**Background**

An operator of automated assembly and inspection lines needs a single-axis linear motor stage for short, fast positioning moves. The stages work horizontally among metal chips and splashes. The operator's own technicians maintain them and pay for every hour of standstill. Each stage is bolted to a machine bed, which provides the guards, emergency stop and controller.

**Goals**

- Stroke of 160 mm.
- Thrust of 585 N peak and 145 N continuous at low speed.
- Speed of 3.1 m/s without payload.
- Payload of 10 kg, its centre of mass up to 50 mm above the mounting face. With it, accelerate at 30 m/s² up to 1.5 m/s.
- Return to a position within 0.1 mm.
- Fixed mechanical limits at both ends, which also serve for homing.
- Regular greasing without dismantling. Seals and motor can be replaced with hand tools.

**Constraints**

- Volume: 150 stages a year.
- Size: at most 650 mm long, 80 mm wide and 175 mm high, at any point of travel, without the mating plug.
- Mass: at most 11 kg.
- Machine bed: at each end, four M6 screws on 30 × 40 mm, the two groups' centres 436 mm apart. A pair of 6 mm dowels, 37 mm apart, lies at each end, with 500 mm between the pairs.
- Tooling and neighbouring axes: M6 threads on a 35 mm square with 9 mm centring sleeves, on the moving top face, both moving sides and both outer end faces.
- Supply: a separate controller with a 72 V link and 32 A peak output. It reads analogue sine and cosine position signals and a temperature signal, and cuts the force safely.
- Connection: one M23 connector for power and signals.

The designer's answer:

### What the moves ask of the motor

A moving part of about 4 kg brings the total to 14 kg with payload. At 30 m/s² that takes 14 × 30 = 420 N, plus drag. The 585 N peak covers it and would give 585 / 14 = 42 m/s² without drag. At 420 N, the continuous rating allows thrust for (145 / 420)² = 12 % of the time, so the duty is short moves with dwells.

At 42 m/s² the payload pushes back with 420 N, 82 mm above the motor's axis. That is 34 N·m of pitching on the guide.

### A closed motor, and which half moves

| Choice | Option | Verdict |
|---|---|---|
| Motor | Flat, iron core | Its magnets pull the guide with several times the thrust, and an open track gathers chips |
| | **Tubular** | Radial pulls largely cancel; a smooth round rod can be wiped |
| Moving half | Magnet rod | The cable stands still, but a 500 mm rod sweeps 500 + 160 = 660 mm, over the limit |
| | **Stator** | Fits between fixed end plates; the cable must flex |
| Position | Separate scale | Finer, but another surface to keep clean |
| | **The rod's own magnets** | 0.1 mm is 1/600 of a 60 mm period, within reach of two analogue sensors |

A full 160 mm move must not strike the stops, so they allow 161 mm. The length adds up at the rod: front plate 27, room for the rod's front mount 17, wiper to wiper 318, travel 161, gap 2, rear sleeve 28 and rear plate 27, which makes 580 mm.

### Thrust from sixteen coils

The rod holds fifteen 22 mm magnets, like poles facing, between sixteen 8 mm steel discs. This gives the 60 mm period. Sixteen ring coils at 15 mm pitch form two phases over four periods.

Each phase has eight coils of 55 turns, with a mean turn of 0.111 m. At 0.41 T the force constant is 8 × 55 × 0.111 × 0.41 = 20 N/A. That field is an estimate still to be tested. Peak thrust then takes 585 / 20 = 29 A, inside the controller's 32 A but only just inside the rating of the connector's 30 A contacts. If the field proves weaker than 0.40 T, the winding or the connector must change. Continuous thrust takes 7.3 A and 7.3² × 1 Ω = 53 W in a cold winding.

At 3.1 m/s the winding generates 20 × 3.1 = 62 V. Another 7 V drives the rated current, which leaves little of the 72 V.

The steel stator tube returns the flux. Even a magnet's full 1.4 T over its 519 mm² would put only 1.8 T in the roughly 400 mm² of tube beside the lead slot. A solid tube is simple to make, but eddy currents in it drag with an estimated 15 N at 1 m/s.

### Sensing beside a working coil

Two Hall sensors, 15 mm apart, give sine and cosine. The last coil would disturb them, so a 17-turn coil in series with it opposes its field there. The remaining shift is estimated at 0.08 mm at peak thrust. Two thermistors in series, one on a coil of each phase outside the carriage, signal 110 °C.

A rod that warms by 15 K shifts its magnets at the sensors by up to 450 × 17 × 10⁻⁶ × 15 = 0.11 mm. So the controller homes again at both stops as the rod warms, and scales positions between them. A warm carriage is longer and meets both stops early. Between the front stop and the middle of the load face lie 49 mm of steel pin and 82.5 mm of aluminium: 15 K puts that middle (49 × 12 + 82.5 × 23) × 10⁻⁶ × 15 = 0.04 mm out, and 40 K puts it 0.1 mm out.

### One rail, low under the motor

One size 20 rail carries two caged-ball blocks at 96 mm centres. The pitching moment loads them with 34 / 0.096 = 350 N each, small for blocks rated in kilonewtons. A single block would take the whole moment over its 46.6 mm steel body.

Rail seat 16, block 28 and 31 mm up to the motor's axis put that axis at 75 mm and the load face at 107 mm.

### Holding the rod without bending it

The front end takes the thrust. Spherical washers on both sides of the plate let the rod find its line with the stator beside it. An M10 screw at 15 N·m then presses a disc spring flat and locks that line. Thrust acts 63 mm above the plate's foot, so its three M6 screws, 13 mm from the chamfered edge, each see 585 × 63 / 13 / 3 = 945 N.

The rear end lies in a rubber ring inside a sleeve, with 3.2 mm free behind it. A 70 K rise lengthens the rod by 500 × 17 × 10⁻⁶ × 70 = 0.6 mm.

### Gripping the stator, yet letting it out

Two hollow-flanked cylinders wedge the stator in the carriage bore. At 2.5 N·m each, they hold about 2.5 kN along the bore with friction of 0.15, over four times the peak thrust. Springs lift the cylinders clear when the screws are slackened.

### Processes for 150 a year

This volume does not repay moulds or castings, so most pieces are cut from bar.

| Pieces | Material | Process | What it asks of the shape |
|---|---|---|---|
| Base, end plates, stop block, carriage | Aluminium 6061-T6, anodised | Milling | Straight cuts, few set-ups |
| Clamp cylinders, sleeve | Aluminium 6061-T6, anodised | Turning; the cylinders' flanks milled | Round bar shapes |
| Stop pin | 42CrMo4, nickel plated | Turning; slot milled | Thread at one end, slot at the other |
| Stator tube | Mild steel S235, nickel plated | Turning, grinding, milling | Bored through |
| Lead duct, connector block | Mild steel S235, nickel plated | Milling, laser welded to the tube | Open seats and channels |
| Rod tube | Stainless 304 | Sawn and polished | Plain tube |
| Rod end, rod plug, end rings | Stainless 304 | Turning; the rod end's flats milled | Spigots and shoulders |
| Pole discs | 11SMnPb30 | Turning | Plain discs |
| Wipers, bushes | Acetal | Turning; the wipers also milled | Thick walls |
| Coil liner | Phenolic laminate | Sawn | Plain tube |
| Coil spacers, wrap | PET | Die cut; cut and rolled | Flat blanks |
| Sensor holder, slot plug | PA12 | Powder printing | Small, closely shaped |
| Floating ring | NBR | Sawn from tube | Plain ends |
| Clamp springs | Stainless 304 | Coiled from wire | A plain helix |
| Sensor board | FR4 | Etched and populated | Flat |

Rail, blocks, magnets, coils, sensors, connector, wiper lips, nipples and fasteners are bought.

### Leads through the stator

Three of the four phase leads run under a ridge on the stator into the connector block; the fourth starts at the ridge's end. Five signal leads join them there. All nine lie in an S in the block's 20 mm well, which gives spare length for the turning connector. The lead slot runs out at the stator's rear, so the winding is wired and tested before it slides in. The cable's shield earths the stator through the metal connector shell. At 72 V among splashes, a shield alone is too weak a safeguard against shock. So the connector block, welded to the stator, has an M5 earth screw in its side. Its toothed washer presses the ring lug of a separate protective earth lead onto the nickelled steel. The lead, 4 mm² of fine strands, flexes beside the cable and, like it, is not drawn. It goes on before the plug and comes off after it.

### Assembly and repair

1. Fill the rod with discs and magnets. Build and test the coil pack. Fit the front end ring to the welded stator, slide the pack in, fit the rear ring and pot it.
2. Fit rail, blocks and carriage. The block screws go in along the empty stator bore and are tightened through holes in the carriage top.
3. Slide in the stator and clamp it. Add the stop pin, wipers and front plate.
4. Slide in the rod, then fit the sleeve and rear plate.

For repair, the rod comes out at the rear and, once the front wiper is off, so does the stator; rail and carriage stay assembled. The plates are screwed from below, so the stage must first leave the machine bed. The potted stator is replaced whole.

### Check against the brief

| Target | Verdict |
|---|---|
| 160 mm stroke | Met between the bare stops: they allow 161 mm, 95 forward and 66 rearward of the drawn position, so a 160 mm move ends 0.5 mm short of each. With absorbers, it takes a longer frame |
| 585 N peak, 145 N continuous | To be tested; continuous thrust holds only at low speed |
| 3.1 m/s without payload | To be tested; the voltage margin is small. With 10 kg, the stroke allows at most √(2 × 42 × 0.08) = 2.6 m/s |
| 10 kg at 30 m/s² to 1.5 m/s | To be tested; 420 N plus drag is within the peak rating |
| Return within 0.1 mm | To be tested, cold and warm: homing at both stops takes out the warm rod's 0.11 mm. Missed once the carriage is 40 K warmer, or sooner with the other errors |
| Limits and homing | Met at homing speed only, where even the full thrust puts just 585 / 20 = 29 MPa on the M6 stop pin; missed at working speed |
| Greasing in place | To be tested: wiper nipples are on top; block nipples need a slim nozzle under the stator and its wipers |
| Seals and motor replaceable | Met with hand tools, off the bed and with any tooling off the carriage top and end faces, where it hides the clamp and rod screws. The standstill this costs is still to be timed |
| 650 × 80 × 175 mm | Met at 580 × 70 × 156 with the connector pointing along the travel; turned sideways it reaches 42 mm from the middle and makes the stage 77 mm wide |
| 11 kg | Met as drawn, by estimate, at 9.3 kg; the absorbers and the added length must fit into the other 1.7 kg |
| Bed, tooling, M23 | Met: bed screw groups 436 mm and dowel pairs 500 mm apart, 35 mm squares of M6 on all five faces, one M23 for power and signals; two rear bed screws beside the sleeve need a ball-ended key |
| 72 V, 32 A controller | To be tested: 29 A peak at the estimated force constant |
| 150 a year | Met by the chosen processes |
| Chips and splashes | To be tested: the rod is wiped and the blocks have end seals, but steel chips cling to the rod, the rail is uncovered and the wipers slip over the stator without a seal |

The bare stops would not survive a runaway, and there is no brake. The controller must slow the carriage before it cuts the force. The connector stands 49 mm above the load face, behind the carriage, so overhanging tooling must avoid it.

To do next. The model below has neither the absorbers nor the added length yet, and all three points hold up its release:

1. Put a shock absorber ahead of each stop, for a runaway's 585 × 0.16 = 94 J plus the thrust over its own stroke. Work out its mounting.
2. Lengthen frame, rail and rod to keep 161 mm clear between the absorbers, within the 70 mm of length still free.
3. Test how often the controller must home as the rod warms; it costs cycle time. Test how closely the carriage then returns, and how warm it gets. Toward 40 K, homing alone can't hold 0.1 mm: the controller must then correct for the carriage's temperature. That takes a sensor that isn't in the model yet, a way out for its signal through the one M23 connector, whose nine contacts are all taken, and a controller input for it.

design.py (build123d, millimetres) builds the pieces and their assembly, and ends with product, the parts list, where each made piece names the folder of its shop programs. Its other words: bodies: what moves as one, the first standing still; joins: how the copies of a body hold; joints: a tree, each at 0 in the pose drawn; holds_by: the pair that keeps a setting, or hand, or load; stops: copies that meet at the end of a range; springs: their two ends; cables: drawn only; order: each copy with the way it comes from, and how far; show: about six seconds of the product at work; in_place: wound, tied or threaded where it sits; carries: the load of its use; yearly: how many are made in a year; spec: the ratings, loads, sizes and flows of such a product; drives: what moves each axis; tools: tool points with their payload. Part 1 of 2:

FILE: design.py
"""Single-axis stage with a tubular linear motor: a fixed magnet rod, and a stator that rides on one profile rail."""

import math

from build123d import *


# ---- Shop standards
PITCH = {2.5: 0.45, 3: 0.5, 5: 0.8, 6: 1.0, 10: 1.5}  # ISO metric coarse
CLEARANCE = {3: 3.4, 5: 5.5, 6: 6.6}
COUNTERBORE = {5: (10, 5.8), 6: (11, 6.8)}  # diameter, depth for ISO 4762 heads
CAP_HEAD = {5: (8.5, 5, 4), 6: (10, 6, 5), 10: (16, 10, 8)}  # ISO 4762: diameter, height, key
EDGE = 0.5  # chamfer on outer edges, spigots and bores
MOUTH = 0.3  # chamfer on tapped and reamed holes
RUN_OUT = 3  # pitches of tap drill under a blind thread
KIT_GRID, KIT_THREAD, KIT_THREAD_DEPTH = 35, 6, 9  # the kit's interface: M6 on a square grid
KIT_SEAT_D, KIT_SEAT_DEPTH = 9, 2  # H7 seats for 9 mm centring sleeves
DOWEL_D, DOWEL_LENGTH, DOWEL_IN_BASE = 5, 16, 7  # ISO 2338 m6 in H7, captive between two blind holes
DOWEL_HOLE_DEPTH, REAM_RUN_OUT, REAM_STOCK = 10, 2, 0.2
FOOT_SCREW, FOOT_SCREW_LENGTH, FOOT_THREAD_DEPTH = 6, 20, 17  # from below, into plates and stop block

# ---- Frame
LENGTH, WIDTH = 580, 65
AXIS_Z = 75  # the motor's axis
BASE_TOP, PLATE_SEAT_Z, RAIL_SEAT_Z = 13, 12, 16
SHOULDER_WIDTH, SHOULDER_TOP = 2, 18.5  # the rail's reference edge
BASE_DOWEL_D = 6
BASE_HOLES = {"dowel": (40, 18.5), "outer M6": (57, 20), "M5": (75, 17.5), "inner M6": (87, 20)}  # from each end, from the middle
PLATE_T, PLATE_TOP = 27, 106
PLATE_SEAT_PLAY = 0.5  # between a plate and the step of its seat: the dowels alone place it
PLATE_HEIGHT, PLATE_AXIS = PLATE_TOP - PLATE_SEAT_Z, AXIS_Z - PLATE_SEAT_Z
PLATE_SCREW_Y, PLATE_DOWEL_Y = (-24, 0, 24), (-12, 12)
PLATE_SLOT_LENGTH, PLATE_SLOT_WIDTH = DOWEL_D + 1, DOWEL_D + 0.05  # one dowel places a plate; the other, in a slot, only clocks it
PLATE_THREAD_DEPTH = 16
PLATE_RECESS_D, PLATE_HOLE_D = 23, 12  # the hole is oversize, so that the rod finds its own place
FRONT_RECESS_DEPTH, FRONT_CONE_D = 14, 19
REAR_RECESS_DEPTH = 19
STOP_X, STOP_LENGTH, STOP_WIDTH, STOP_TOP = 402, 37, 20, 49
STOP_INNER_CHAMFER, STOP_OUTER_CHAMFER = 4, 2
STOP_SCREW_X = (-11, 11)  # with a dowel between them
STOP_CENTRE = (STOP_X + STOP_LENGTH / 2, (STOP_WIDTH - WIDTH) / 2)

# ---- Guide: size 20 profile rail and caged-ball blocks, to the sizes of the SSR20XW
RAIL_X, RAIL_LENGTH, RAIL_WIDTH, RAIL_HEIGHT = 30, 400, 20, 15.5
RAIL_PITCH, RAIL_HOLES, RAIL_HOLE_D, RAIL_RECESS_D, RAIL_RECESS_DEPTH = 60, 7, 6, 9.5, 8.5
RAIL_HOLE_X = [(RAIL_LENGTH - RAIL_PITCH * (RAIL_HOLES - 1)) / 2 + k * RAIL_PITCH for k in range(RAIL_HOLES)]
RAIL_FLANK = [(10, 0), (10, 4), (8.2, 5.8), (8.2, 9.7), (10, 11.5), (10, 13.5), (8, RAIL_HEIGHT)]
RAIL_SCREW, RAIL_SCREW_LENGTH, RAIL_PLUG_HEIGHT = 5, 16, 2.4
BLOCK_LENGTH, BLOCK_STEEL, BLOCK_WIDTH, BLOCK_TOP, BLOCK_BOTTOM = 66.5, 46.6, 42, 28, 6
BLOCK_COVER_TOP, BLOCK_COVER_T = 15, 3
BLOCK_GRID, BLOCK_SPACING, BLOCK_THREAD_DEPTH = 32, 96, 8
BLOCK_SCREW, BLOCK_SCREW_LENGTH = 5, 10  # at 5 N m, so that the heads press the aluminium with 190 MPa
BLOCK_NIPPLE_Z, BLOCK_NIPPLE_OUT, BLOCK_SEAL_SCREWS = 22.5, 12, [(-16, 22), (16, 22)]

# ---- Carriage, about the middle of its bore
CARRIAGE_X, CARRIAGE_LENGTH, CARRIAGE_WIDTH, CARRIAGE_HEIGHT = 171, 165, 70, 64
CARRIAGE_MID = CARRIAGE_X + CARRIAGE_LENGTH / 2
BORE_D = 48  # H7, for the 48 mm stator
RELIEF_D, RELIEF_DEPTH = 48.2, 20  # the front of the bore, beyond the boring head's reach from the rear
BLOCK_SEAT_Z, BLOCK_SEAT_WIDTH = RAIL_SEAT_Z + BLOCK_TOP - AXIS_Z, BLOCK_WIDTH + 0.1
KEY_HOLE_D, HEAD_POCKET_D, HEAD_POCKET_Z, HEAD_POCKET_TOP = 6.2, 9, -26.5, -12  # the block screws' heads lie under the bore
BLOCK_HOLES = [(b * BLOCK_SPACING / 2 + i * BLOCK_GRID / 2, j * BLOCK_GRID / 2) for j in (-1, 1) for b in (-1, 1) for i in (-1, 1)]
THROUGH_PITCH, THROUGH_Y = 71, 28.5
THROUGH_HOLES = [(i * THROUGH_PITCH, j * THROUGH_Y) for j in (-1, 1) for i in (-1, 0, 1)]
THROUGH_RECESS_DEPTH = 12
KIT_SQUARE = [(i * KIT_GRID / 2, j * KIT_GRID / 2) for i, j in ((-1, -1), (1, -1), (1, 1), (-1, 1))]
KIT_ROWS = [(i * KIT_GRID / 2, j * KIT_GRID / 2) for j in (-1, 1) for i in (-3, -1, 1, 3)]
CLAMP_X, CLAMP_Y = 40.5, 27.5
CLAMP_PLACES = [(-CLAMP_X, CLAMP_Y), (CLAMP_X, CLAMP_Y)]
CLAMP_BORE_D, CLAMP_FLOOR_Z = 12, -7
CLAMP_D, CLAMP_BOTTOM_Z, CLAMP_SEAT, CLAMP_HEIGHT = 11.8, 4, 15, 24  # the screw's head sits in a cup
CLAMP_SCREW, CLAMP_SCREW_LENGTH = 5, 40  # at 2.5 N m the two wedges hold about 2.5 kN along the bore
CLAMP_CUP_D, PULLER_THREAD, PULLER_DEPTH = 8.8, 10, 6  # the cup is tapped: an M10 screw, through a washer on the carriage, draws a wedge that sticks
LIFT_SPRING_D, LIFT_SPRING_WIRE, LIFT_SPRING_COILS, LIFT_SPRING_FREE = 6.6, 0.6, 9, 23  # lifts the freed wedge clear of the stator's way
LIFT_SEAT_D, LIFT_SEAT_Z = 7, -10
GROOVE_D, GROOVE_Z = 16.5, 21  # takes the lead duct, and so clocks and stops the stator
PIN_Y, PIN_Z = -27, -24
PIN_D, PIN_OUT, PIN_IN, PIN_LEAD = 6, 49, 7.5, 0.7
PIN_HEAD_D, PIN_HEAD_HEIGHT, PIN_SLOT_WIDTH, PIN_SLOT_DEPTH = 8, 4, 1, 1.2
PIN_HOLE_DEPTH = CARRIAGE_LENGTH / 2 - THROUGH_PITCH  # opens into the corner hole; the pin ends short of it
NUT_AF, NUT_HEIGHT = 10, 5.2  # ISO 4032 M6
PIN_THREAD_LENGTH = PIN_IN + NUT_HEIGHT + PITCH[PIN_D]  # its run-out lies just beyond the nut: no setting lets the wiper reach the rod's flats

# ---- Stator: z runs from its front end, y is up
STATOR_LENGTH, STATOR_OUT = 290, 18  # so much stands out in front of the carriage
STATOR_X = CARRIAGE_X - STATOR_OUT
STATOR_D, STATOR_BORE = BORE_D - 0.1, 41.8  # ground, with room for the plating and the 0.03 of bow that laser seams leave; bored through
RING_SEAT_D, RING_LENGTH = 43, 10
RING_D = RING_SEAT_D - 0.1  # the bond line
BUSH_SEAT_D, BUSH_D, BUSH_BORE, BUSH_LENGTH = 33, 33.1, 28.5, 7.5  # 0.2 a side on the rod once pressed; shut in by the wiper
LINER_D, LINER_WALL, LINER_SEAT_D = 30, 0.5, 30.2
LINER_LENGTH = STATOR_LENGTH - 2 * BUSH_LENGTH - 1
PERIOD = 60  # of the magnets
COILS, COIL_PITCH, SPACER_T = 16, PERIOD / 4, 1  # two phases
COIL_PLAY = 0.4  # a comb jig sets each coil and its spacer on the liner, so their widths don't add up
COIL_D, COIL_BORE, COIL_WIDTH = 40.6, 30.2, COIL_PITCH - SPACER_T - COIL_PLAY
BUCKING_WIDTH = 4.6  # 17 turns against the last coil, in series with it: they cancel its field at the Hall sensors
SPACER_D, SPACER_BORE = 40.4, 30.4
SPACER_Z = [RING_LENGTH + k * COIL_PITCH for k in range(COILS + 1)]
COIL_Z = [z + SPACER_T for z in SPACER_Z]  # the last is the bucking coil's
WRAP_BORE, WRAP_T, WRAP_GAP, WRAP_SEAM = COIL_D + 0.1, 0.25, 5, 0.1  # insulates the winding from the yoke; the coils' tails leave by its gap
WRAP_LENGTH = COIL_Z[-1] + BUCKING_WIDTH - RING_LENGTH
THERMO_D, THERMO_LENGTH, THERMO_COILS = 1.6, 4, (COILS - 2, COILS - 1)  # on a coil of each phase, where the carriage doesn't cool them
DUCT_Z, DUCT_END, DUCT_SEAT_WIDTH, DUCT_BOTTOM, DUCT_TOP, DUCT_RADIUS = 20, 255, 12, 22.5, 27.5, 3
DUCT_WIDTH = DUCT_SEAT_WIDTH - 0.1
SLOT_WIDTH, SLOT_TOP = 8, 26  # the leads' way; it runs out at the rear, so that the coil pack goes in wired and tested
SLOT_Z = DUCT_Z + DUCT_SEAT_WIDTH / 2  # centre of the round front end
WRAP_EAR = SLOT_Z - RING_LENGTH - 1  # centre of the gap's round end, from the wrap's front
NECK_Z = 267  # centre of connector block and sensor board
GROOVE_DEPTH = STATOR_OUT + CARRIAGE_LENGTH - DUCT_Z
BOX_LENGTH, BOX_WIDTH, BOX_BOTTOM, BOX_TOP = 40, 35, 17, 46  # the connector block
BOX_NOTCH_WIDTH, BOX_NOTCH_TOP, BOX_NOTCH_RADIUS = DUCT_WIDTH + 0.3, DUCT_TOP + 0.15, DUCT_RADIUS + 0.15
BOX_RECESS, BOX_RECESS_DEPTH, BOX_RECESS_RADIUS, BOX_THREAD_DEPTH = 28.8, 2.8, 3.2, 7  # takes the flange and the rims of its screws' heads
WELL_D = 20  # holds the leads' spare length
EARTH_SCREW, EARTH_SCREW_LENGTH, EARTH_THREAD_DEPTH = 5, 8, 8  # in the block's side, for the protective earth's ring lug
EARTH_PLACE = (28, 12)  # over the stator's axis, and behind the block's centre: clear of the well and the flange screws
EARTH_WASHER = (10, 5.3, 0.6)  # DIN 6798 A
HOLDER_Z, HOLDER_LENGTH, HOLDER_D, HOLDER_BORE = COIL_Z[-1] + BUCKING_WIDTH, 23.8, 41.3, 30.5
KEY_WIDTH, KEY_LENGTH, KEY_TOP = SLOT_WIDTH - 0.4, 1.7, 22  # on the holder: clocks the coil pack in the slot
PLUG_Z = STATOR_LENGTH - RING_LENGTH  # the plug that closes the slot over the rear ring
BOARD_LENGTH, BOARD_WIDTH, BOARD_T, BOARD_RADIUS, BOARD_Y = 20, 14, 1, 3, 18  # so far out, the rod's field stays within the Hall sensors' 0.43 T
HALL_X = (-PERIOD / 8, PERIOD / 8)  # a quarter period apart: sine and cosine
PAD_HOLE_D, PAD_PITCH, SIGNAL_PAD_X, THERMO_PAD_X = 0.6, 1.3, -2.5, -4.3  # the leads are soldered through the board
SIGNAL_PADS = [(SIGNAL_PAD_X, (k - 2) * PAD_PITCH) for k in range(5)]
THERMO_PADS = [(THERMO_PAD_X, (k - 1.5) * PAD_PITCH) for k in range(4)]
TIP_ROOM = (4.5, 8, 1.2)  # in the holder, under the soldered tips
RELIEF_BEAD = (7.5, 2.2, 2)  # silicone round the signal leads' roots, so that the swivel can't work their solder

# ---- Connector: M23 x 1 angled receptacle on a 28 mm flange, about the middle of the flange's underside
TOTAL_HEIGHT = 156
FLANGE, FLANGE_T, FLANGE_RADIUS, FLANGE_GRID = 28, 2.5, 3, 22.6
GASKET_BORE, GASKET_CORD, GASKET_GROOVE_WIDTH, GASKET_GROOVE_DEPTH = 22, 1.5, 2, 1.2  # an O-ring, so that the flange seats metal on metal
FLANGE_SCREW, FLANGE_SCREW_LENGTH = 3, 8
FLANGE_Z = AXIS_Z + BOX_TOP - BOX_RECESS_DEPTH
SWIVEL_D, SWIVEL_BORE, SWIVEL_HEIGHT, NECK_D = 19, 17, 9, 23
BARREL_D, BARREL_BORE, BARREL_FRONT, BARREL_REAR = 25, 19, -19, 10.5
HEAD_SEAM_Z, HEAD_SEAM = 17, 0.4  # where the elbow's head meets its neck
NUT_SEAL_BORE, NUT_SEAL_X = 22, -26  # the O-ring that steadies the plug's nut
BARREL_Z = TOTAL_HEIGHT - BARREL_D / 2 - FLANGE_Z
MOUTH_X, MOUTH_D, INSERT_D, INSERT_LENGTH, INSERT_DEPTH = -42, 23, 21, 19, 13
POWER_PINS = [(-2, -5), (2, -5), (-5.5, -1.8), (5.5, -1.8)]  # A+, B+, A-, B-
SIGNAL_PINS = [(-5.5, 2.5), (-2.7, 5.3), (0, 1), (2.7, 5.3), (5.5, 2.5)]  # sine, cosine, ground, 5 V, temperature
POWER_PIN_D, SIGNAL_PIN_D, CONTACT_SETBACK, CONTACT_LENGTH = 2, 1, 2, 20

# ---- Wipers: z runs from the outer face toward the stator
WIPER_D, WIPER_ADDS, WIPER_CHAMFER, FRONT_WIPER_LENGTH, REAR_WIPER_LENGTH = 58, 14, 1.5, 31.5, 38
WIPER_BORE = STATOR_D + 0.1
LIP_SEAT_D, LIP_MOUTH_D, LIP_SEAT_DEPTH, LIP_HEIGHT = 36, 33.5, 7.5, 5  # ISO 6195 type A groove for a 28 rod
GREASE_ROOM_D, GREASE_WAY_D = 31, 2.5
NIPPLE_Z, NIPPLE_D, NIPPLE_SHANK, NIPPLE_HEAD_D, NIPPLE_HEAD_HEIGHT = 10.5, 5, 5, 7, 1.5  # DIN 3405 drive-in nipple
NIPPLE_FACE_D, NIPPLE_FACE_Y, NIPPLE_BARB_D = 8, 28, 5.3
SET_SCREW, SET_SCREW_LENGTH, SET_SCREW_Z, SET_SCREW_IN = 2.5, 6, 28, 1  # its tip stands so far in a dimple of the stator
DIMPLE_D, DIMPLE_DEPTH, DIMPLE_POINT = 2.8, 0.75, 0.85  # they locate and clock the wipers
DIMPLE_Z = (SET_SCREW_Z - WIPER_ADDS, STATOR_LENGTH + WIPER_ADDS - SET_SCREW_Z)
NOTCH_Y, NOTCH_Z = 16, WIPER_ADDS + STATOR_LENGTH - NECK_Z - BOX_LENGTH / 2 - 0.5  # clears the connector block

# ---- Magnet rod and its two mounts
ROD_D, ROD_WALL, ROD_LENGTH = 28, 1, 500
ROD_END_HEAD, ROD_END_SPIGOT, ROD_END_D, ROD_END_CHAMFER = 12, 12, 25.8, 1
ROD_PLUG_HEAD, ROD_PLUG_SPIGOT = 3, 14  # short, so that magnets reach past the Hall sensors at the rear stop; 1 mm is left for the stack's tolerance
ROD_AF, ROD_FLAT_LENGTH, ROD_THREAD, ROD_THREAD_DEPTH = 24, 9, 10, 16
MAGNETS, MAGNET_D, MAGNET_LENGTH = 15, 25.7, 22  # neodymium N48H, like poles facing
POLE_T = PERIOD / 2 - MAGNET_LENGTH
BALL_R, WASHER_D, WASHER_BORE, WASHER_HEIGHT = 15, 21, 10.5, 4  # DIN 6319 C
SEAT_BORE, SEAT_CONE_D, SEAT_HEIGHT, CONE_ANGLE = 12, 20, 4.2, 120  # DIN 6319 D
SPRING_D, SPRING_BORE, SPRING_T = 20, 10.2, 1.1  # DIN 2093 A20, 1.55 high when free: it keeps the seats together while the rod finds its line
ROD_SCREW_LENGTH, LOW_HEAD = 35, (16, 6, 7)  # DIN 7984 M10; with the stator run up to it, 15 N m presses the spring flat and locks that line
SLEEVE_D, SLEEVE_LENGTH = 40, 28
SLEEVE_ROOM_D, SLEEVE_ROOM_DEPTH, SLEEVE_GROOVE_D, SLEEVE_GROOVE_Z = 31, 12, 34, (1.5, 8.5)
RUBBER_WALL, RUBBER_LENGTH = 3.5, 5  # the rod squeezes it by 14 %
SLEEVE_SCREW_LENGTH, PLAIN_WASHER = 25, (20, 10.5, 2)  # ISO 7089 M10

CONE_SLOPE = math.tan(math.radians(90 - CONE_ANGLE / 2))
BALL_CENTRE = math.sqrt(BALL_R**2 - (WASHER_BORE / 2) ** 2) - WASHER_HEIGHT  # behind the washer's flat back
CONE_APEX = BALL_R * math.hypot(1, CONE_SLOPE) - BALL_CENTRE  # in front of it
OUTER_WASHER_X = FRONT_RECESS_DEPTH + FRONT_CONE_D / 2 * CONE_SLOPE - CONE_APEX
INNER_WASHER_X = PLATE_T + SEAT_HEIGHT - SEAT_CONE_D / 2 * CONE_SLOPE + CONE_APEX
ROD_X = INNER_WASHER_X + SPRING_T
STACK_X = ROD_X + ROD_END_HEAD + ROD_END_SPIGOT
SLEEVE_X = LENGTH - PLATE_T - SLEEVE_LENGTH

# ---- Travel: 161 between the fixed stops, so that a move of 160 ends short of both; they are met at homing speed; the controller brakes before them, and before it cuts the force
TRAVEL = (PLATE_T + PIN_OUT - CARRIAGE_X, STOP_X - CARRIAGE_X - CARRIAGE_LENGTH)
RATED_FORCE, PEAK_FORCE, PAYLOAD_KG = 145, 585, 10
TOP_SPEED = 3100

ON_Z = (Align.CENTER, Align.CENTER, Align.MIN)
UNDER_Z = (Align.CENTER, Align.CENTER, Align.MAX)
X_AXIS, Y_AXIS, Z_AXIS = Vector(1, 0, 0), Vector(0, 1, 0), Vector(0, 0, 1)


def base_holes(kind):
    """The four places of one kind of mounting hole."""
    x, y = BASE_HOLES[kind]
    return [(x, -y), (x, y), (LENGTH - x, y), (LENGTH - x, -y)]


PLATE_FEET_X = (PLATE_T / 2, LENGTH - PLATE_T / 2)
FOOT_SCREWS = [(x, y) for x in PLATE_FEET_X for y in PLATE_SCREW_Y] + [(STOP_CENTRE[0] + x, STOP_CENTRE[1]) for x in STOP_SCREW_X]
FOOT_DOWELS = [(x, y, PLATE_SEAT_Z) for x in PLATE_FEET_X for y in PLATE_DOWEL_Y] + [(*STOP_CENTRE, BASE_TOP)]
FLANGE_HOLES = [(i * FLANGE_GRID / 2, j * FLANGE_GRID / 2) for i, j in ((-1, -1), (1, -1), (1, 1), (-1, 1))]


# ---- Features that several pieces share
def facing(way, points):
    """Places for holes that enter at these points, in faces that look this way."""
    return Locations(*[Plane(origin=p, z_dir=way).location for p in points])


def chamfered_hole(d, depth, lead=MOUTH):
    Cylinder(d / 2, depth, align=UNDER_Z, mode=Mode.SUBTRACT)
    Cone(d / 2, d / 2 + lead, lead, align=UNDER_Z, mode=Mode.SUBTRACT)


def plain_hole(d, depth):
    Cylinder(d / 2, depth, align=UNDER_Z, mode=Mode.SUBTRACT)


def tapped_hole(d, depth):
    chamfered_hole(d, depth)
    plain_hole(d - PITCH[d], depth + RUN_OUT * PITCH[d])


def dowel_hole(depth=DOWEL_HOLE_DEPTH):
    chamfered_hole(DOWEL_D, depth)
    plain_hole(DOWEL_D - REAM_STOCK, depth + REAM_RUN_OUT)


def screw_hole(d, through, recess=None):
    plain_hole(CLEARANCE[d], through)
    plain_hole(COUNTERBORE[d][0], recess or COUNTERBORE[d][1])


def kit_hole(depth=KIT_THREAD_DEPTH):
    """An M6 thread under a seat for a centring sleeve."""
    chamfered_hole(KIT_SEAT_D, KIT_SEAT_DEPTH)
    tapped_hole(KIT_THREAD, depth)


def turned(points):
    """A solid of revolution about z, from (diameter, z) points."""
    with BuildSketch(Plane.XZ) as section:
        Polygon(*[(d / 2, z) for d, z in points], align=None)
    revolve(section.sketch, Axis.Z)


def ring_section(d, bore, length, outer=0.0, inner=0.0):
    """(diameter, z) points of a ring with chamfered edges."""
    outside = [(d - 2 * outer, 0), (d, outer), (d, length - outer), (d - 2 * outer, length)] if outer else [(d, 0), (d, length)]
    inside = [(bore + 2 * inner, length), (bore, length - inner), (bore, inner), (bore + 2 * inner, 0)] if inner else [(bore, length), (bore, 0)]
    return outside + inside


def ring(d, bore, length, outer=0.0, inner=0.0):
    with BuildPart() as part:
        turned(ring_section(d, bore, length, outer, inner))
    return part.part


def hex_socket(key, top, depth):
    with BuildSketch(Plane.XY.offset(top)) as socket:
        RegularPolygon(key / 2, 6, major_radius=False)
    extrude(socket.sketch, -depth, mode=Mode.SUBTRACT)


# ---- Frame
def make_base():
    with BuildPart() as base:
        with BuildSketch():
            with Locations((LENGTH / 2, 0)):
                Rectangle(LENGTH, WIDTH)
        extrude(amount=BASE_TOP)
        chamfer(base.edges().filter_by(Axis.Z), EDGE)
        chamfer(base.edges().group_by(Axis.Z)[0], EDGE)
        chamfer(base.edges().filter_by(Axis.X).group_by(Axis.Z)[-1], EDGE)
        with Locations(*[(x, 0, PLATE_SEAT_Z) for x in PLATE_FEET_X]):
            Box(PLATE_T + 2 * PLATE_SEAT_PLAY, WIDTH, BASE_TOP, align=ON_Z, mode=Mode.SUBTRACT)
        with Locations((RAIL_X + RAIL_LENGTH / 2, 0, BASE_TOP)):
            Box(RAIL_LENGTH, RAIL_WIDTH, RAIL_SEAT_Z - BASE_TOP, align=ON_Z)
        with Locations((RAIL_X + RAIL_LENGTH / 2, (RAIL_WIDTH + SHOULDER_WIDTH) / 2, BASE_TOP)):
            Box(RAIL_LENGTH, SHOULDER_WIDTH, SHOULDER_TOP - BASE_TOP, align=ON_Z)
        with facing(Z_AXIS, [(RAIL_X + x, 0, RAIL_SEAT_Z) for x in RAIL_HOLE_X]):
            chamfered_hole(RAIL_SCREW, RAIL_SEAT_Z)
        with facing(Z_AXIS, [(*p, BASE_TOP) for p in base_holes("outer M6") + base_holes("inner M6")]):
            screw_hole(6, BASE_TOP)
        with facing(Z_AXIS, [(*p, BASE_TOP) for p in base_holes("M5")]):
            screw_hole(5, BASE_TOP)
        with facing(Z_AXIS, [(*p, BASE_TOP) for p in base_holes("dowel")]):
            chamfered_hole(BASE_DOWEL_D, BASE_TOP)
        with facing(Z_AXIS, FOOT_DOWELS):
            dowel_hole(DOWEL_IN_BASE)
        with facing(-Z_AXIS, [(*p, 0) for p in FOOT_SCREWS]):
            screw_hole(FOOT_SCREW, BASE_TOP)
    return base.part


def end_plate(recess_depth, cone_d=None):
    """x runs from the outer face inward; the foot stands on z = 0."""
    with BuildPart() as plate:
        Box(PLATE_T, WIDTH, PLATE_HEIGHT, align=(Align.MIN, Align.CENTER, Align.MIN))
        chamfer(plate.edges().filter_by(Axis.X), EDGE)
        chamfer(plate.edges().group_by(Axis.X)[0] + plate.edges().group_by(Axis.X)[-1], EDGE)
        with facing(-X_AXIS, [(0, y, PLATE_AXIS + z) for y, z in KIT_SQUARE]):
            kit_hole(PLATE_THREAD_DEPTH)
            plain_hole(KIT_THREAD - PITCH[KIT_THREAD], PLATE_T)
        with facing(-X_AXIS, [(0, 0, PLATE_AXIS)]):
            chamfered_hole(PLATE_RECESS_D, recess_depth, EDGE)
            plain_hole(PLATE_HOLE_D, PLATE_T)
        if cone_d:
            with facing(-X_AXIS, [(recess_depth, 0, PLATE_AXIS)]):
                Cone(0, cone_d / 2, cone_d / 2 * CONE_SLOPE, align=UNDER_Z, mode=Mode.SUBTRACT)
        with facing(-Z_AXIS, [(PLATE_T / 2, y, 0) for y in PLATE_SCREW_Y]):
            tapped_hole(FOOT_SCREW, FOOT_THREAD_DEPTH)
        with facing(-Z_AXIS, [(PLATE_T / 2, y, 0) for y in PLATE_DOWEL_Y]):
            dowel_hole()
        with BuildSketch(), Locations((PLATE_T / 2, PLATE_DOWEL_Y[1])):
            SlotOverall(PLATE_SLOT_LENGTH, PLATE_SLOT_WIDTH, rotation=90)
        extrude(amount=DOWEL_HOLE_DEPTH, mode=Mode.SUBTRACT)
    return plate.part


def make_front_plate():
    return end_plate(FRONT_RECESS_DEPTH, FRONT_CONE_D)


def make_rear_plate():
    return end_plate(REAR_RECESS_DEPTH)


def stop_section():
    """(y, z) corners of the stop block; the large chamfer clears the rear wiper."""
    half, high = STOP_WIDTH / 2, STOP_TOP - BASE_TOP
    return [(-half, 0), (-half, high - STOP_OUTER_CHAMFER), (STOP_OUTER_CHAMFER - half, high),
            (half - STOP_INNER_CHAMFER, high), (half, high - STOP_INNER_CHAMFER), (half, 0)]


def make_stop_block():
    with BuildPart() as stop:
        with BuildSketch(Plane.YZ):
            Polygon(*stop_section(), align=None)
        extrude(amount=STOP_LENGTH / 2, both=True)
        chamfer(stop.edges().group_by(Axis.X)[0] + stop.edges().group_by(Axis.X)[-1], EDGE)
        with facing(-Z_AXIS, [(x, 0, 0) for x in STOP_SCREW_X]):
            tapped_hole(FOOT_SCREW, FOOT_THREAD_DEPTH)
        with facing(-Z_AXIS, [(0, 0, 0)]):
            dowel_hole()
    return stop.part


# ---- Guide
def rail_section(play=0.0, headroom=0.0):
    flank = [(y + play, z) for y, z in RAIL_FLANK] + [(RAIL_FLANK[-1][0] + play, RAIL_HEIGHT + headroom)] * bool(headroom)
    with BuildSketch(Plane.YZ) as section:
        Polygon(*flank, *[(-y, z) for y, z in reversed(flank)], align=None)
    return section.sketch


def make_rail():
    with BuildPart() as rail:
        extrude(rail_section(), RAIL_LENGTH, dir=X_AXIS)
        with facing(Z_AXIS, [(x, 0, RAIL_HEIGHT) for x in RAIL_HOLE_X]):
            chamfered_hole(RAIL_RECESS_D, RAIL_RECESS_DEPTH)
            plain_hole(RAIL_HOLE_D, RAIL_HEIGHT)
    return rail.part


def make_rail_plug():
    return ring(RAIL_RECESS_D + 0.04, 0, RAIL_PLUG_HEIGHT, 0.2)


def block_fittings(mode):
    """The screws of the end seals, and the grease nipple's stem."""
    for way in (-1, 1):
        with facing(way * X_AXIS, [(way * BLOCK_LENGTH / 2, y, z) for y, z in BLOCK_SEAL_SCREWS]):
            Cylinder(1.25, (BLOCK_LENGTH - BLOCK_STEEL) / 2, align=UNDER_Z, mode=mode)
            Cylinder(2.25, 1.5, align=UNDER_Z, mode=mode)
    with facing(-X_AXIS, [(-BLOCK_LENGTH / 2, 0, BLOCK_NIPPLE_Z)]):
        Cylinder(2, (BLOCK_LENGTH - BLOCK_STEEL) / 2, align=UNDER_Z, mode=mode)


def make_ball_block():
    """The steel body, about the rail's underside; the nipple points to -x."""
    with BuildPart() as block:
        with Locations((0, 0, BLOCK_COVER_TOP)):
            Box(BLOCK_STEEL, BLOCK_WIDTH, BLOCK_TOP - BLOCK_COVER_TOP, align=ON_Z)
            Box(BLOCK_STEEL, BLOCK_WIDTH - 2 * BLOCK_COVER_T, BLOCK_COVER_TOP - BLOCK_BOTTOM, align=UNDER_Z)
        chamfer(block.edges().filter_by(Axis.X).group_by(Axis.Z)[-1], EDGE)
        extrude(rail_section(0.04, 1), BLOCK_LENGTH, both=True, mode=Mode.SUBTRACT)
        with Locations((0, 0, BLOCK_TOP)), GridLocations(BLOCK_GRID, BLOCK_GRID, 2, 2):
            chamfered_hole(BLOCK_SCREW, BLOCK_THREAD_DEPTH + 1)
        block_fittings(Mode.ADD)
        with BuildSketch(Plane.YZ.offset(-BLOCK_LENGTH / 2)), Locations((0, BLOCK_NIPPLE_Z)):
            RegularPolygon(3.5, 6, major_radius=False)
        extrude(amount=-3)
        with facing(-X_AXIS, [(-BLOCK_LENGTH / 2, 0, BLOCK_NIPPLE_Z)]):
            Cylinder(2, BLOCK_NIPPLE_OUT - 4, align=ON_Z)
        with Locations((3 - BLOCK_LENGTH / 2 - BLOCK_NIPPLE_OUT, 0, BLOCK_NIPPLE_Z)):
            Sphere(3)
    return block.part


def make_block_caps():
    """The ball block's end caps, seals and side covers."""
    with BuildPart() as caps:
        with Locations((0, 0, BLOCK_BOTTOM)):
            Box(BLOCK_LENGTH, BLOCK_WIDTH - 0.4, BLOCK_TOP - BLOCK_BOTTOM - 1.5, align=ON_Z)
            chamfer(caps.edges().filter_by(Axis.X), 1)
            Box(BLOCK_STEEL, BLOCK_WIDTH - 2 * BLOCK_COVER_T, BLOCK_TOP, align=ON_Z, mode=Mode.SUBTRACT)
        with Locations((0, 0, BLOCK_COVER_TOP)):
            Box(BLOCK_STEEL, BLOCK_WIDTH, BLOCK_TOP, align=ON_Z, mode=Mode.SUBTRACT)
        extrude(rail_section(0.15, 0.15), BLOCK_LENGTH, both=True, mode=Mode.SUBTRACT)
        block_fittings(Mode.SUBTRACT)
    return caps.part


# ---- Carriage
def make_carriage():
    end, side, top = CARRIAGE_LENGTH / 2, CARRIAGE_WIDTH / 2, CARRIAGE_HEIGHT / 2
    with BuildPart() as carriage:
        Box(CARRIAGE_LENGTH, CARRIAGE_WIDTH, CARRIAGE_HEIGHT)
        chamfer(carriage.edges().filter_by(Axis.Z), EDGE)
        chamfer(carriage.edges().group_by(Axis.Z)[0] + carriage.edges().group_by(Axis.Z)[-1], EDGE)
        with Locations((0, 0, BLOCK_SEAT_Z)):
            Box(CARRIAGE_LENGTH, BLOCK_SEAT_WIDTH, top, align=UNDER_Z, mode=Mode.SUBTRACT)
        with facing(X_AXIS, [(end, 0, 0)]):
            chamfered_hole(BORE_D, CARRIAGE_LENGTH, EDGE)
        with facing(-X_AXIS, [(-end, 0, 0)]):
            chamfered_hole(RELIEF_D, RELIEF_DEPTH, EDGE)
        with facing(X_AXIS, [(end, 0, GROOVE_Z)]):
            plain_hole(GROOVE_D, GROOVE_DEPTH)
        with facing(Z_AXIS, [(*p, top) for p in BLOCK_HOLES]):
            plain_hole(KEY_HOLE_D, CARRIAGE_HEIGHT)
        with facing(Z_AXIS, [(*p, HEAD_POCKET_TOP) for p in BLOCK_HOLES]):
            plain_hole(HEAD_POCKET_D, HEAD_POCKET_TOP - HEAD_POCKET_Z)
        with facing(Z_AXIS, [(*p, top) for p in THROUGH_HOLES]):
            screw_hole(6, CARRIAGE_HEIGHT, THROUGH_RECESS_DEPTH)
        with facing(Z_AXIS, [(*p, top) for p in CLAMP_PLACES]):
            chamfered_hole(CLAMP_BORE_D, top - CLAMP_FLOOR_Z)
        with facing(Z_AXIS, [(*p, CLAMP_FLOOR_Z) for p in CLAMP_PLACES]):
            chamfered_hole(LIFT_SEAT_D, CLAMP_FLOOR_Z - LIFT_SEAT_Z)
            plain_hole(CLAMP_SCREW, top + CLAMP_FLOOR_Z)
        with facing(Z_AXIS, [(*p, top) for p in KIT_SQUARE]):
            kit_hole()
        for way in (-1, 1):
            with facing(way * Y_AXIS, [(x, way * side, z) for x, z in KIT_ROWS]):
                kit_hole()
        with facing(-X_AXIS, [(-end, PIN_Y, PIN_Z)]):
            tapped_hole(PIN_D, PIN_HOLE_DEPTH)
    return carriage.part


def make_clamp_cylinder():
    """Its hollow flank wedges against the stator as the screw draws it down."""
    with BuildPart() as clamp:
        turned(ring_section(CLAMP_D, CLEARANCE[CLAMP_SCREW], CLAMP_HEIGHT, MOUTH))
        with Locations((0, 0, CLAMP_HEIGHT)):
            plain_hole(CLAMP_CUP_D, CLAMP_HEIGHT - CLAMP_SEAT)
            plain_hole(PULLER_THREAD, PULLER_DEPTH)
        with Locations((0, -CLAMP_Y, -CLAMP_BOTTOM_Z)):
            Cylinder(STATOR_D / 2, CLAMP_D, rotation=(0, 90, 0), mode=Mode.SUBTRACT)
    return clamp.part


def make_clamp_spring():
    """At its fitted length."""
    return ring(LIFT_SPRING_D, LIFT_SPRING_D - 2 * LIFT_SPRING_WIRE, CLAMP_BOTTOM_Z - LIFT_SEAT_Z)


def make_stop_pin():
    """z runs from the striking face to the threaded end."""
    length = PIN_OUT + PIN_IN
    with BuildPart() as pin:
        turned([(0, 0), (PIN_HEAD_D - 2 * EDGE, 0), (PIN_HEAD_D, EDGE), (PIN_HEAD_D, PIN_HEAD_HEIGHT), (PIN_D, PIN_HEAD_HEIGHT),
                (PIN_D, length - PIN_LEAD), (PIN_D - 2 * PIN_LEAD, length), (0, length)])
        Box(PIN_SLOT_WIDTH, PIN_HEAD_D, PIN_SLOT_DEPTH, align=ON_Z, mode=Mode.SUBTRACT)
    return pin.part


# ---- Stator
def stator_tube_section():
    """(diameter, z) points of the yoke, outside first."""
    end = STATOR_LENGTH
    return [(STATOR_D - 2 * EDGE, 0), (STATOR_D, EDGE), (STATOR_D, end - EDGE), (STATOR_D - 2 * EDGE, end),
            (RING_SEAT_D + 2 * EDGE, end), (RING_SEAT_D, end - EDGE), (RING_SEAT_D, end - RING_LENGTH), (STATOR_BORE, end - RING_LENGTH),
            (STATOR_BORE, RING_LENGTH), (RING_SEAT_D, RING_LENGTH), (RING_SEAT_D, EDGE), (RING_SEAT_D + 2 * EDGE, 0)]


def level(y):
    """A sketch plane at height y over the stator's axis; its x runs along the stator."""
    return Plane(origin=(0, y, 0), x_dir=Z_AXIS, z_dir=Y_AXIS)


def make_stator_tube():
    with BuildPart() as tube:
        turned(stator_tube_section())
        for floor, width, end in ((DUCT_BOTTOM, DUCT_SEAT_WIDTH, DUCT_END), (0, SLOT_WIDTH, STATOR_LENGTH)):
            with BuildSketch(level(floor)), Locations(((SLOT_Z + end) / 2, 0)):
                SlotCenterToCenter(end - SLOT_Z, width)
            extrude(amount=STATOR_D, mode=Mode.SUBTRACT)
        for way in (-1, 1):
            with facing(way * X_AXIS, [(way * STATOR_D / 2, 0, z) for z in DIMPLE_Z]):
                plain_hole(DIMPLE_D, DIMPLE_DEPTH)
                with Locations((0, 0, -DIMPLE_DEPTH)):
                    Cone(0, DIMPLE_D / 2, DIMPLE_POINT, align=UNDER_Z, mode=Mode.SUBTRACT)
    return tube.part


def make_lead_duct():
    """The ridge along the stator's top, drawn where it lies on the tube."""
    with BuildPart() as duct:
        with BuildSketch(level(DUCT_BOTTOM)):
            with Locations((SLOT_Z, 0)):
                Circle(DUCT_WIDTH / 2)
                Rectangle(DUCT_END - SLOT_Z, DUCT_WIDTH, align=(Align.MIN, Align.CENTER))
        extrude(amount=DUCT_TOP - DUCT_BOTTOM)
        fillet(duct.edges().group_by(Axis.Y)[-1].sort_by(Axis.Z)[:-1], DUCT_RADIUS)
        with BuildSketch(level(DUCT_BOTTOM)), Locations(((SLOT_Z + NECK_Z) / 2, 0)):
            SlotCenterToCenter(NECK_Z - SLOT_Z, SLOT_WIDTH)
        extrude(amount=SLOT_TOP - DUCT_BOTTOM, mode=Mode.SUBTRACT)
    return duct.part


def make_connector_block():
    """About the stator's axis, with z = 0 under the connector."""
    with BuildPart() as box:
        with BuildSketch():
            with Locations((0, (BOX_BOTTOM + BOX_TOP) / 2)):
                Rectangle(BOX_WIDTH, BOX_TOP - BOX_BOTTOM)
            Circle(STATOR_D / 2, mode=Mode.SUBTRACT)
        extrude(amount=BOX_LENGTH / 2, both=True)
        chamfer(box.edges().group_by(Axis.Y)[-1], EDGE)
        for way, width in ((-1, BOX_NOTCH_WIDTH), (1, SLOT_WIDTH)):  # the duct goes in at the front, the coil pack's leads at the rear
            with BuildSketch():
                RectangleRounded(width, 2 * BOX_NOTCH_TOP, BOX_NOTCH_RADIUS)
            extrude(amount=way * BOX_LENGTH / 2, mode=Mode.SUBTRACT)
        with facing(Y_AXIS, [(0, BOX_TOP, 0)]):
            plain_hole(WELL_D, BOX_TOP)
        with BuildSketch(level(BOX_TOP)):
            RectangleRounded(BOX_RECESS, BOX_RECESS, BOX_RECESS_RADIUS)
        extrude(amount=-BOX_RECESS_DEPTH, mode=Mode.SUBTRACT)
        with BuildSketch(level(BOX_TOP - BOX_RECESS_DEPTH)):
            Circle(GASKET_BORE / 2 + GASKET_GROOVE_WIDTH)
            Circle(GASKET_BORE / 2, mode=Mode.SUBTRACT)
        extrude(amount=-GASKET_GROOVE_DEPTH, mode=Mode.SUBTRACT)
        with facing(Y_AXIS, [(x, BOX_TOP - BOX_RECESS_DEPTH, z) for x, z in FLANGE_HOLES]):
            tapped_hole(FLANGE_SCREW, BOX_THREAD_DEPTH)
        with facing(X_AXIS, [(BOX_WIDTH / 2, *EARTH_PLACE)]):
            tapped_hole(EARTH_SCREW, EARTH_THREAD_DEPTH)
    return box.part


def make_end_ring():
    """z = 0 is its outer face: the bush goes in there, and the liner at the other end."""
    with BuildPart() as end_ring:
        turned(ring_section(RING_D, 0, RING_LENGTH, EDGE)[:4]
               + [(LINER_SEAT_D + 2 * MOUTH, RING_LENGTH), (LINER_SEAT_D, RING_LENGTH - MOUTH), (LINER_SEAT_D, BUSH_LENGTH),
                  (BUSH_SEAT_D, BUSH_LENGTH), (BUSH_SEAT_D, EDGE), (BUSH_SEAT_D + 2 * EDGE, 0)])
    return end_ring.part


def make_bearing_bush():
    return ring(BUSH_D, BUSH_BORE, BUSH_LENGTH, EDGE, EDGE)


def make_liner():
    return ring(LINER_D, LINER_D - 2 * LINER_WALL, LINER_LENGTH)


def make_coil():
    return ring(COIL_D, COIL_BORE, COIL_WIDTH, EDGE)


def make_bucking_coil():
    return ring(COIL_D, COIL_BORE, BUCKING_WIDTH, EDGE)


def make_coil_spacer():
    return ring(SPACER_D, SPACER_BORE, SPACER_T)


def make_coil_wrap():
    """A rolled film. Its gap lies under the yoke's slot; ahead of the slot its two ears meet, and are taped."""
    with BuildPart() as wrap:
        turned(ring_section(WRAP_BORE + 2 * WRAP_T, WRAP_BORE, WRAP_LENGTH))
        with BuildSketch(level(0)):
            with Locations(((WRAP_EAR + WRAP_LENGTH) / 2, 0)):
                SlotCenterToCenter(WRAP_LENGTH - WRAP_EAR, WRAP_GAP)
            Rectangle(WRAP_LENGTH, WRAP_SEAM)
        extrude(amount=WRAP_BORE, mode=Mode.SUBTRACT)
    return wrap.part


def make_potting():
    """The epoxy between wrap and yoke."""
    with BuildPart() as potting:
        turned(ring_section(STATOR_BORE, WRAP_BORE + 2 * WRAP_T, WRAP_LENGTH))
        with BuildSketch(level(0)), Locations(((SLOT_Z - RING_LENGTH + WRAP_LENGTH) / 2, 0)):  # it leaves the slot open, for the leads
            SlotCenterToCenter(WRAP_LENGTH - SLOT_Z + RING_LENGTH, SLOT_WIDTH)
        extrude(amount=STATOR_BORE, mode=Mode.SUBTRACT)
    return potting.part


def make_slot_plug():
    """Fills the block's rear notch and the slot's mouth; its tail lies flush under the wiper."""
    under_block = NECK_Z + BOX_LENGTH / 2 - PLUG_Z
    with BuildPart() as plug:
        with BuildSketch():
            RectangleRounded(KEY_WIDTH, 2 * DUCT_TOP, DUCT_RADIUS)
            Rectangle(SLOT_WIDTH, DUCT_TOP, align=(Align.CENTER, Align.MAX), mode=Mode.SUBTRACT)
            Circle(RING_SEAT_D / 2, mode=Mode.SUBTRACT)
        extrude(amount=RING_LENGTH)
        with BuildSketch(Plane.XY.offset(under_block)):
            Circle(BOX_TOP)
            Circle(STATOR_D / 2 - 0.2, mode=Mode.SUBTRACT)
        extrude(amount=RING_LENGTH, mode=Mode.SUBTRACT)
        chamfer(plug.faces().sort_by(Axis.Z)[0].edges(), EDGE)
    return plug.part


def make_sensor_holder():
    with BuildPart() as holder:
        turned(ring_section(HOLDER_D, HOLDER_BORE, HOLDER_LENGTH, EDGE, EDGE))
        with Locations((0, BOARD_Y, HOLDER_LENGTH - EDGE)):
            Box(KEY_WIDTH, KEY_TOP - BOARD_Y, KEY_LENGTH, align=(Align.CENTER, Align.MIN, Align.MAX))
        with BuildSketch(level(BOARD_Y)), Locations((NECK_Z - HOLDER_Z, 0)):
            RectangleRounded(BOARD_LENGTH + 0.4, BOARD_WIDTH + 0.4, BOARD_RADIUS)
        extrude(amount=HOLDER_D, mode=Mode.SUBTRACT)
        with BuildSketch(level(BOARD_Y)), Locations((NECK_Z - HOLDER_Z + (SIGNAL_PAD_X + THERMO_PAD_X) / 2, 0)):
            RectangleRounded(*TIP_ROOM[:2], 1)
        extrude(amount=-TIP_ROOM[2], mode=Mode.SUBTRACT)
    return holder.part


def make_sensor_board():
    with BuildPart() as board:
        with BuildSketch():
            RectangleRounded(BOARD_LENGTH, BOARD_WIDTH, BOARD_RADIUS)
            with Locations(*SIGNAL_PADS, *THERMO_PADS):
                Circle(PAD_HOLE_D / 2, mode=Mode.SUBTRACT)
        extrude(amount=BOARD_T)
    return board.part


def make_strain_relief():
    length, width, height = RELIEF_BEAD
    with BuildPart() as bead:
        with BuildSketch():
            with Locations((SIGNAL_PAD_X, 0)):
                SlotOverall(length, width, rotation=90)
            with Locations(*SIGNAL_PADS):
                Circle(SIGNAL_WIRE_D / 2, mode=Mode.SUBTRACT)
        extrude(amount=height)
    return bead.part


def make_hall_sensor():
    """SOT-23W."""
    with BuildPart() as package:
        Box(1.9, 2.9, 1, align=ON_Z)
        with Locations((-1.15, -0.95), (-1.15, 0.95), (1.15, 0)):
            Box(0.6, 0.4, 0.3, align=ON_Z)
    return package.part


def make_temperature_sensor():
    """A sleeved bead; both leads leave at z = THERMO_LENGTH."""
    return ring(THERMO_D, 0, THERMO_LENGTH, MOUTH)


# ---- Connector
def make_connector_flange():
    with BuildPart() as flange:
        with BuildSketch():
            RectangleRounded(FLANGE, FLANGE, FLANGE_RADIUS)
            Circle(SWIVEL_BORE / 2, mode=Mode.SUBTRACT)
            with Locations(*FLANGE_HOLES):
                Circle(CLEARANCE[FLANGE_SCREW] / 2, mode=Mode.SUBTRACT)
        extrude(amount=FLANGE_T)
        turned([(SWIVEL_BORE, FLANGE_T), (NECK_D - 2, FLANGE_T), (NECK_D - 2, FLANGE_T + 1), (SWIVEL_D, FLANGE_T + 1),
                (SWIVEL_D, SWIVEL_HEIGHT), (SWIVEL_BORE, SWIVEL_HEIGHT)])
    return flange.part


def make_connector_elbow():
    foot = FLANGE_T + 1
    barrel = Plane(origin=(0, 0, BARREL_Z), x_dir=Y_AXIS, z_dir=X_AXIS)
    with BuildPart() as elbow:
        with BuildSketch(barrel.offset(BARREL_FRONT)):
            RectangleRounded(NECK_D, BARREL_D, 8)
        extrude(amount=BARREL_REAR - BARREL_FRONT)
        with BuildSketch(), Locations((BARREL_REAR, 0)):  # the neck's round back runs up to the flat top
            RectangleRounded(-2 * MOUTH_X, NECK_D + 0.2, 8.2, align=(Align.MAX, Align.CENTER))
        extrude(amount=BARREL_Z + BARREL_D, mode=Mode.INTERSECT)
        for bottom, top, inset in ((foot, HEAD_SEAM_Z, 0), (HEAD_SEAM_Z, HEAD_SEAM_Z + HEAD_SEAM, HEAD_SEAM), (HEAD_SEAM_Z + HEAD_SEAM, BARREL_Z, 0)):
            with BuildSketch(Plane.XY.offset(bottom)):
                RectangleRounded(2 * (BARREL_REAR - 0.1 - inset), NECK_D - 0.4 - 2 * inset, 8 - inset)
            extrude(amount=top - bottom)
        with BuildSketch(Plane.XZ):  # the web under the barrel
            Polygon((-9, foot + 1), (-13, foot + 1), (-17, BARREL_Z - 10), (-9, BARREL_Z - 10), align=None)
        extrude(amount=3, both=True)
        with BuildSketch(Plane.XZ), Locations((-5, (BARREL_Z + foot + 8) / 2)):  # the ribs on its flanks
            SlotOverall(BARREL_Z - foot + 5, 5, rotation=90)
        extrude(amount=NECK_D / 2 + 0.8, both=True)
        with BuildSketch(Plane.XZ), Locations((0, BARREL_Z)):  # M23 x 1 thread, seal groove and collar
            Polygon((MOUTH_X, 0), (MOUTH_X, MOUTH_D / 2 - EDGE), (MOUTH_X + EDGE, MOUTH_D / 2), (MOUTH_X + 11, MOUTH_D / 2),
                    (MOUTH_X + 11, MOUTH_D / 2 - 0.4), (MOUTH_X + 13, MOUTH_D / 2 - 0.4), (MOUTH_X + 13, MOUTH_D / 2), (NUT_SEAL_X - 1, MOUTH_D / 2),
                    (NUT_SEAL_X - 1, NUT_SEAL_BORE / 2), (MOUTH_X + 17, NUT_SEAL_BORE / 2),
                    (MOUTH_X + 17, BARREL_D / 2), (MOUTH_X + 20, BARREL_D / 2), (MOUTH_X + 20, MOUTH_D / 2 - EDGE),
                    (BARREL_FRONT - 1.5, MOUTH_D / 2 - EDGE), (BARREL_FRONT - 1.5, NECK_D / 2 - 0.2), (BARREL_FRONT, NECK_D / 2 - 0.2), (BARREL_FRONT, 0), align=None)
        revolve(axis=Axis((0, 0, BARREL_Z), X_AXIS))
        with facing(-X_AXIS, [(MOUTH_X, 0, BARREL_Z)]):
            plain_hole(INSERT_D, INSERT_LENGTH)
            plain_hole(BARREL_BORE, -MOUTH_X)
        with facing(-Z_AXIS, [(0, 0, foot)]):
            plain_hole(SWIVEL_D, SWIVEL_HEIGHT - foot)
            plain_hole(SWIVEL_BORE, BARREL_Z + BARREL_BORE / 2 - 2.5 - foot)
    return elbow.part


def make_connector_insert():
    with BuildPart() as insert:
        turned([(INSERT_D, 0), (INSERT_D, INSERT_LENGTH), (0, INSERT_LENGTH), (0, INSERT_DEPTH), (INSERT_D - 2, INSERT_DEPTH), (INSERT_D - 2, 0)])
        with Locations((0, INSERT_D / 2 - 1.3, 1)):  # coding key
            Box(1.5, 1.6, INSERT_DEPTH - 1, align=ON_Z)
        for places, d in ((POWER_PINS, POWER_PIN_D), (SIGNAL_PINS, SIGNAL_PIN_D)):
            with Locations(*[(x, y, INSERT_LENGTH) for x, y in places]):
                plain_hole(d, INSERT_LENGTH)
    return insert.part


def contact(d):
    return ring(d, 0, CONTACT_LENGTH, d / 4)


# ---- Wipers
def wiper_section(length):
    """(diameter, z) points of a wiper housing, outside first."""
    return [(WIPER_D - 2 * WIPER_CHAMFER, 0), (WIPER_D, WIPER_CHAMFER), (WIPER_D, length - EDGE), (WIPER_D - 2 * EDGE, length),
            (WIPER_BORE + 2 * EDGE, length), (WIPER_BORE, length - EDGE), (WIPER_BORE, WIPER_ADDS), (GREASE_ROOM_D, WIPER_ADDS),
            (GREASE_ROOM_D, LIP_SEAT_DEPTH), (LIP_SEAT_D, LIP_SEAT_DEPTH), (LIP_SEAT_D, LIP_SEAT_DEPTH - LIP_HEIGHT),
            (LIP_MOUTH_D, LIP_SEAT_DEPTH - LIP_HEIGHT), (LIP_MOUTH_D, EDGE), (LIP_MOUTH_D + 2 * EDGE, 0)]


def wiper_housing(length, notched=False):
    with BuildPart() as housing:
        turned(wiper_section(length))
        with facing(Y_AXIS, [(0, WIPER_D / 2, NIPPLE_Z)]):
            plain_hole(NIPPLE_FACE_D, WIPER_D / 2 - NIPPLE_FACE_Y)
        with facing(Y_AXIS, [(0, NIPPLE_FACE_Y, NIPPLE_Z)]):
            chamfered_hole(NIPPLE_D, NIPPLE_SHANK + EDGE)
            plain_hole(NIPPLE_D - REAM_STOCK, NIPPLE_SHANK + EDGE + REAM_RUN_OUT)
            plain_hole(GREASE_WAY_D, NIPPLE_FACE_Y)
        with Locations((0, 0, SET_SCREW_Z)):
            Cylinder(SET_SCREW / 2, WIPER_D, rotation=(0, 90, 0), mode=Mode.SUBTRACT)
        if notched:
            with Locations((0, NOTCH_Y, NOTCH_Z)):
                Box(WIPER_D, WIPER_D, length, align=(Align.CENTER, Align.MIN, Align.MIN), mode=Mode.SUBTRACT)
    return housing.part

def make_front_wiper():
    return wiper_housing(FRONT_WIPER_LENGTH)


def make_rear_wiper():
    return wiper_housing(REAR_WIPER_LENGTH, notched=True)


def make_wiper_lip():
    """Drawn in its housing's coordinates, with the lip pointing outward."""
    face = LIP_SEAT_DEPTH - LIP_HEIGHT
    with BuildPart() as lip:
        turned([(LIP_SEAT_D + 0.3, face), (LIP_SEAT_D + 0.3, LIP_SEAT_DEPTH - EDGE), (LIP_SEAT_D - 1, LIP_SEAT_DEPTH), (ROD_D + 1.5, LIP_SEAT_DEPTH),
                (ROD_D + 1.5, face + 1.5), (ROD_D - 0.5, face - 1.5), (ROD_D - 0.5, face - 2), (ROD_D + 1.5, face - 2), (ROD_D + 5, face)])
    return lip.part


def make_grease_nipple():
    """Three barbs hold it in the plastic."""
    barbs = [(d, z - NIPPLE_SHANK) for low in (0.5, 1.7, 2.9) for d, z in ((NIPPLE_D - 0.2, low), (NIPPLE_BARB_D, low + 1.1))]
    with BuildPart() as nipple:
        turned([(1.5, -NIPPLE_SHANK), (NIPPLE_D - 0.6, -NIPPLE_SHANK), *barbs, (NIPPLE_D + 0.1, -0.9), (NIPPLE_D + 0.1, 0), (NIPPLE_HEAD_D, 0),
                (NIPPLE_HEAD_D, NIPPLE_HEAD_HEIGHT), (NIPPLE_D, NIPPLE_HEAD_HEIGHT), (1.5, 0)])
    return nipple.part


# ---- Magnet rod and its mounts
def make_rod_tube():
    return ring(ROD_D, ROD_D - 2 * ROD_WALL, ROD_LENGTH - ROD_END_HEAD - ROD_PLUG_HEAD)


def closure_section(head, spigot):
    """(diameter, z) points of a piece that closes the tube, from its outer face."""
    length = head + spigot
    return [(0, 0), (ROD_D - 2 * ROD_END_CHAMFER, 0), (ROD_D, ROD_END_CHAMFER), (ROD_D, head), (ROD_END_D, head),
            (ROD_END_D, length - EDGE), (ROD_END_D - 2 * EDGE, length), (0, length)]


def make_rod_plug():
    with BuildPart() as plug:
        turned(closure_section(ROD_PLUG_HEAD, ROD_PLUG_SPIGOT))
    return plug.part


def make_rod_end():
    with BuildPart() as end:
        turned(closure_section(ROD_END_HEAD, ROD_END_SPIGOT))
        with facing(-Z_AXIS, [(0, 0, 0)]):
            tapped_hole(ROD_THREAD, ROD_THREAD_DEPTH)
        with GridLocations(ROD_AF + ROD_D, 0, 2, 1):
            Box(ROD_D, ROD_D, ROD_FLAT_LENGTH, align=ON_Z, mode=Mode.SUBTRACT)
    return end.part


def make_magnet():
    return ring(MAGNET_D, 0, MAGNET_LENGTH, 0.2)


def make_pole_disc():
    return ring(MAGNET_D, 0, POLE_T, MOUTH)


def make_spherical_washer():
    """The flat back lies on z = 0."""
    with BuildPart() as washer:
        turned(ring_section(WASHER_D, WASHER_BORE, WASHER_HEIGHT + 1))
        with Locations((0, 0, -BALL_CENTRE)):
            Sphere(BALL_R, mode=Mode.INTERSECT)
    return washer.part


def make_conical_seat():
    with BuildPart() as seat:
        turned([(SEAT_BORE, 0), (WASHER_D, 0), (WASHER_D, SEAT_HEIGHT), (SEAT_CONE_D, SEAT_HEIGHT),
                (SEAT_BORE, SEAT_HEIGHT - (SEAT_CONE_D - SEAT_BORE) / 2 * CONE_SLOPE)])
    return seat.part


def make_disc_spring():
    """Pressed flat."""
    return ring(SPRING_D, SPRING_BORE, SPRING_T)


def sleeve_section():
    """(diameter, z) points from the mouth, outside first."""
    return ring_section(SLEEVE_D, 0, SLEEVE_LENGTH, EDGE)[:4] + [
        (ROD_THREAD + 2 * MOUTH, SLEEVE_LENGTH), (ROD_THREAD, SLEEVE_LENGTH - MOUTH), (ROD_THREAD, SLEEVE_ROOM_DEPTH), (SLEEVE_ROOM_D, SLEEVE_ROOM_DEPTH),
        (SLEEVE_ROOM_D, EDGE), (SLEEVE_ROOM_D + 2 * EDGE, 0)]


def make_floating_sleeve():
    with BuildPart() as sleeve:
        turned(sleeve_section())
        with Locations((0, 0, SLEEVE_GROOVE_Z[0])):
            Cylinder(SLEEVE_GROOVE_D / 2, SLEEVE_GROOVE_Z[1] - SLEEVE_GROOVE_Z[0], align=ON_Z, mode=Mode.SUBTRACT)
    return sleeve.part


def make_floating_ring():
    return ring(SLEEVE_GROOVE_D, SLEEVE_GROOVE_D - 2 * RUBBER_WALL, RUBBER_LENGTH)


# ---- Standard parts
def cap_screw(d, length, head=None):
    head_d, head_height, key = head or CAP_HEAD[d]
    with BuildPart() as screw:
        turned([(0, -length), (d - 1.2, -length), (d, 0.6 - length), (d, 0), (head_d, 0),
                (head_d, 0.9 * head_height), (head_d - 0.2 * head_height, head_height), (0, head_height)])
        hex_socket(key, head_height, 0.55 * head_height)
    return screw.part


def make_flange_screw():
    """ISO 7380 M3."""
    with BuildPart() as screw:
        with BuildSketch(Plane.XZ):
            with BuildLine():
                Polyline((1.15, 1.65), (0, 1.65), (0, -FLANGE_SCREW_LENGTH), (1.15, -FLANGE_SCREW_LENGTH), (1.5, 0.35 - FLANGE_SCREW_LENGTH), (1.5, 0), (2.85, 0), (2.85, 0.25))
                RadiusArc((1.15, 1.65), (2.85, 0.25), 3)
            make_face()
        revolve(axis=Axis.Z)
        hex_socket(2, 1.65, 1)
    return screw.part


def make_set_screw():
    with BuildPart() as screw:
        turned([(0, -SET_SCREW_LENGTH), (SET_SCREW - 0.6, -SET_SCREW_LENGTH), (SET_SCREW, 0.3 - SET_SCREW_LENGTH), (SET_SCREW, 0), (0, 0)])
        hex_socket(1.3, 0, 2)
    return screw.part


def o_ring(bore, cord):
    with BuildPart() as seal:
        Torus((bore + cord) / 2, cord / 2)
    return seal.part
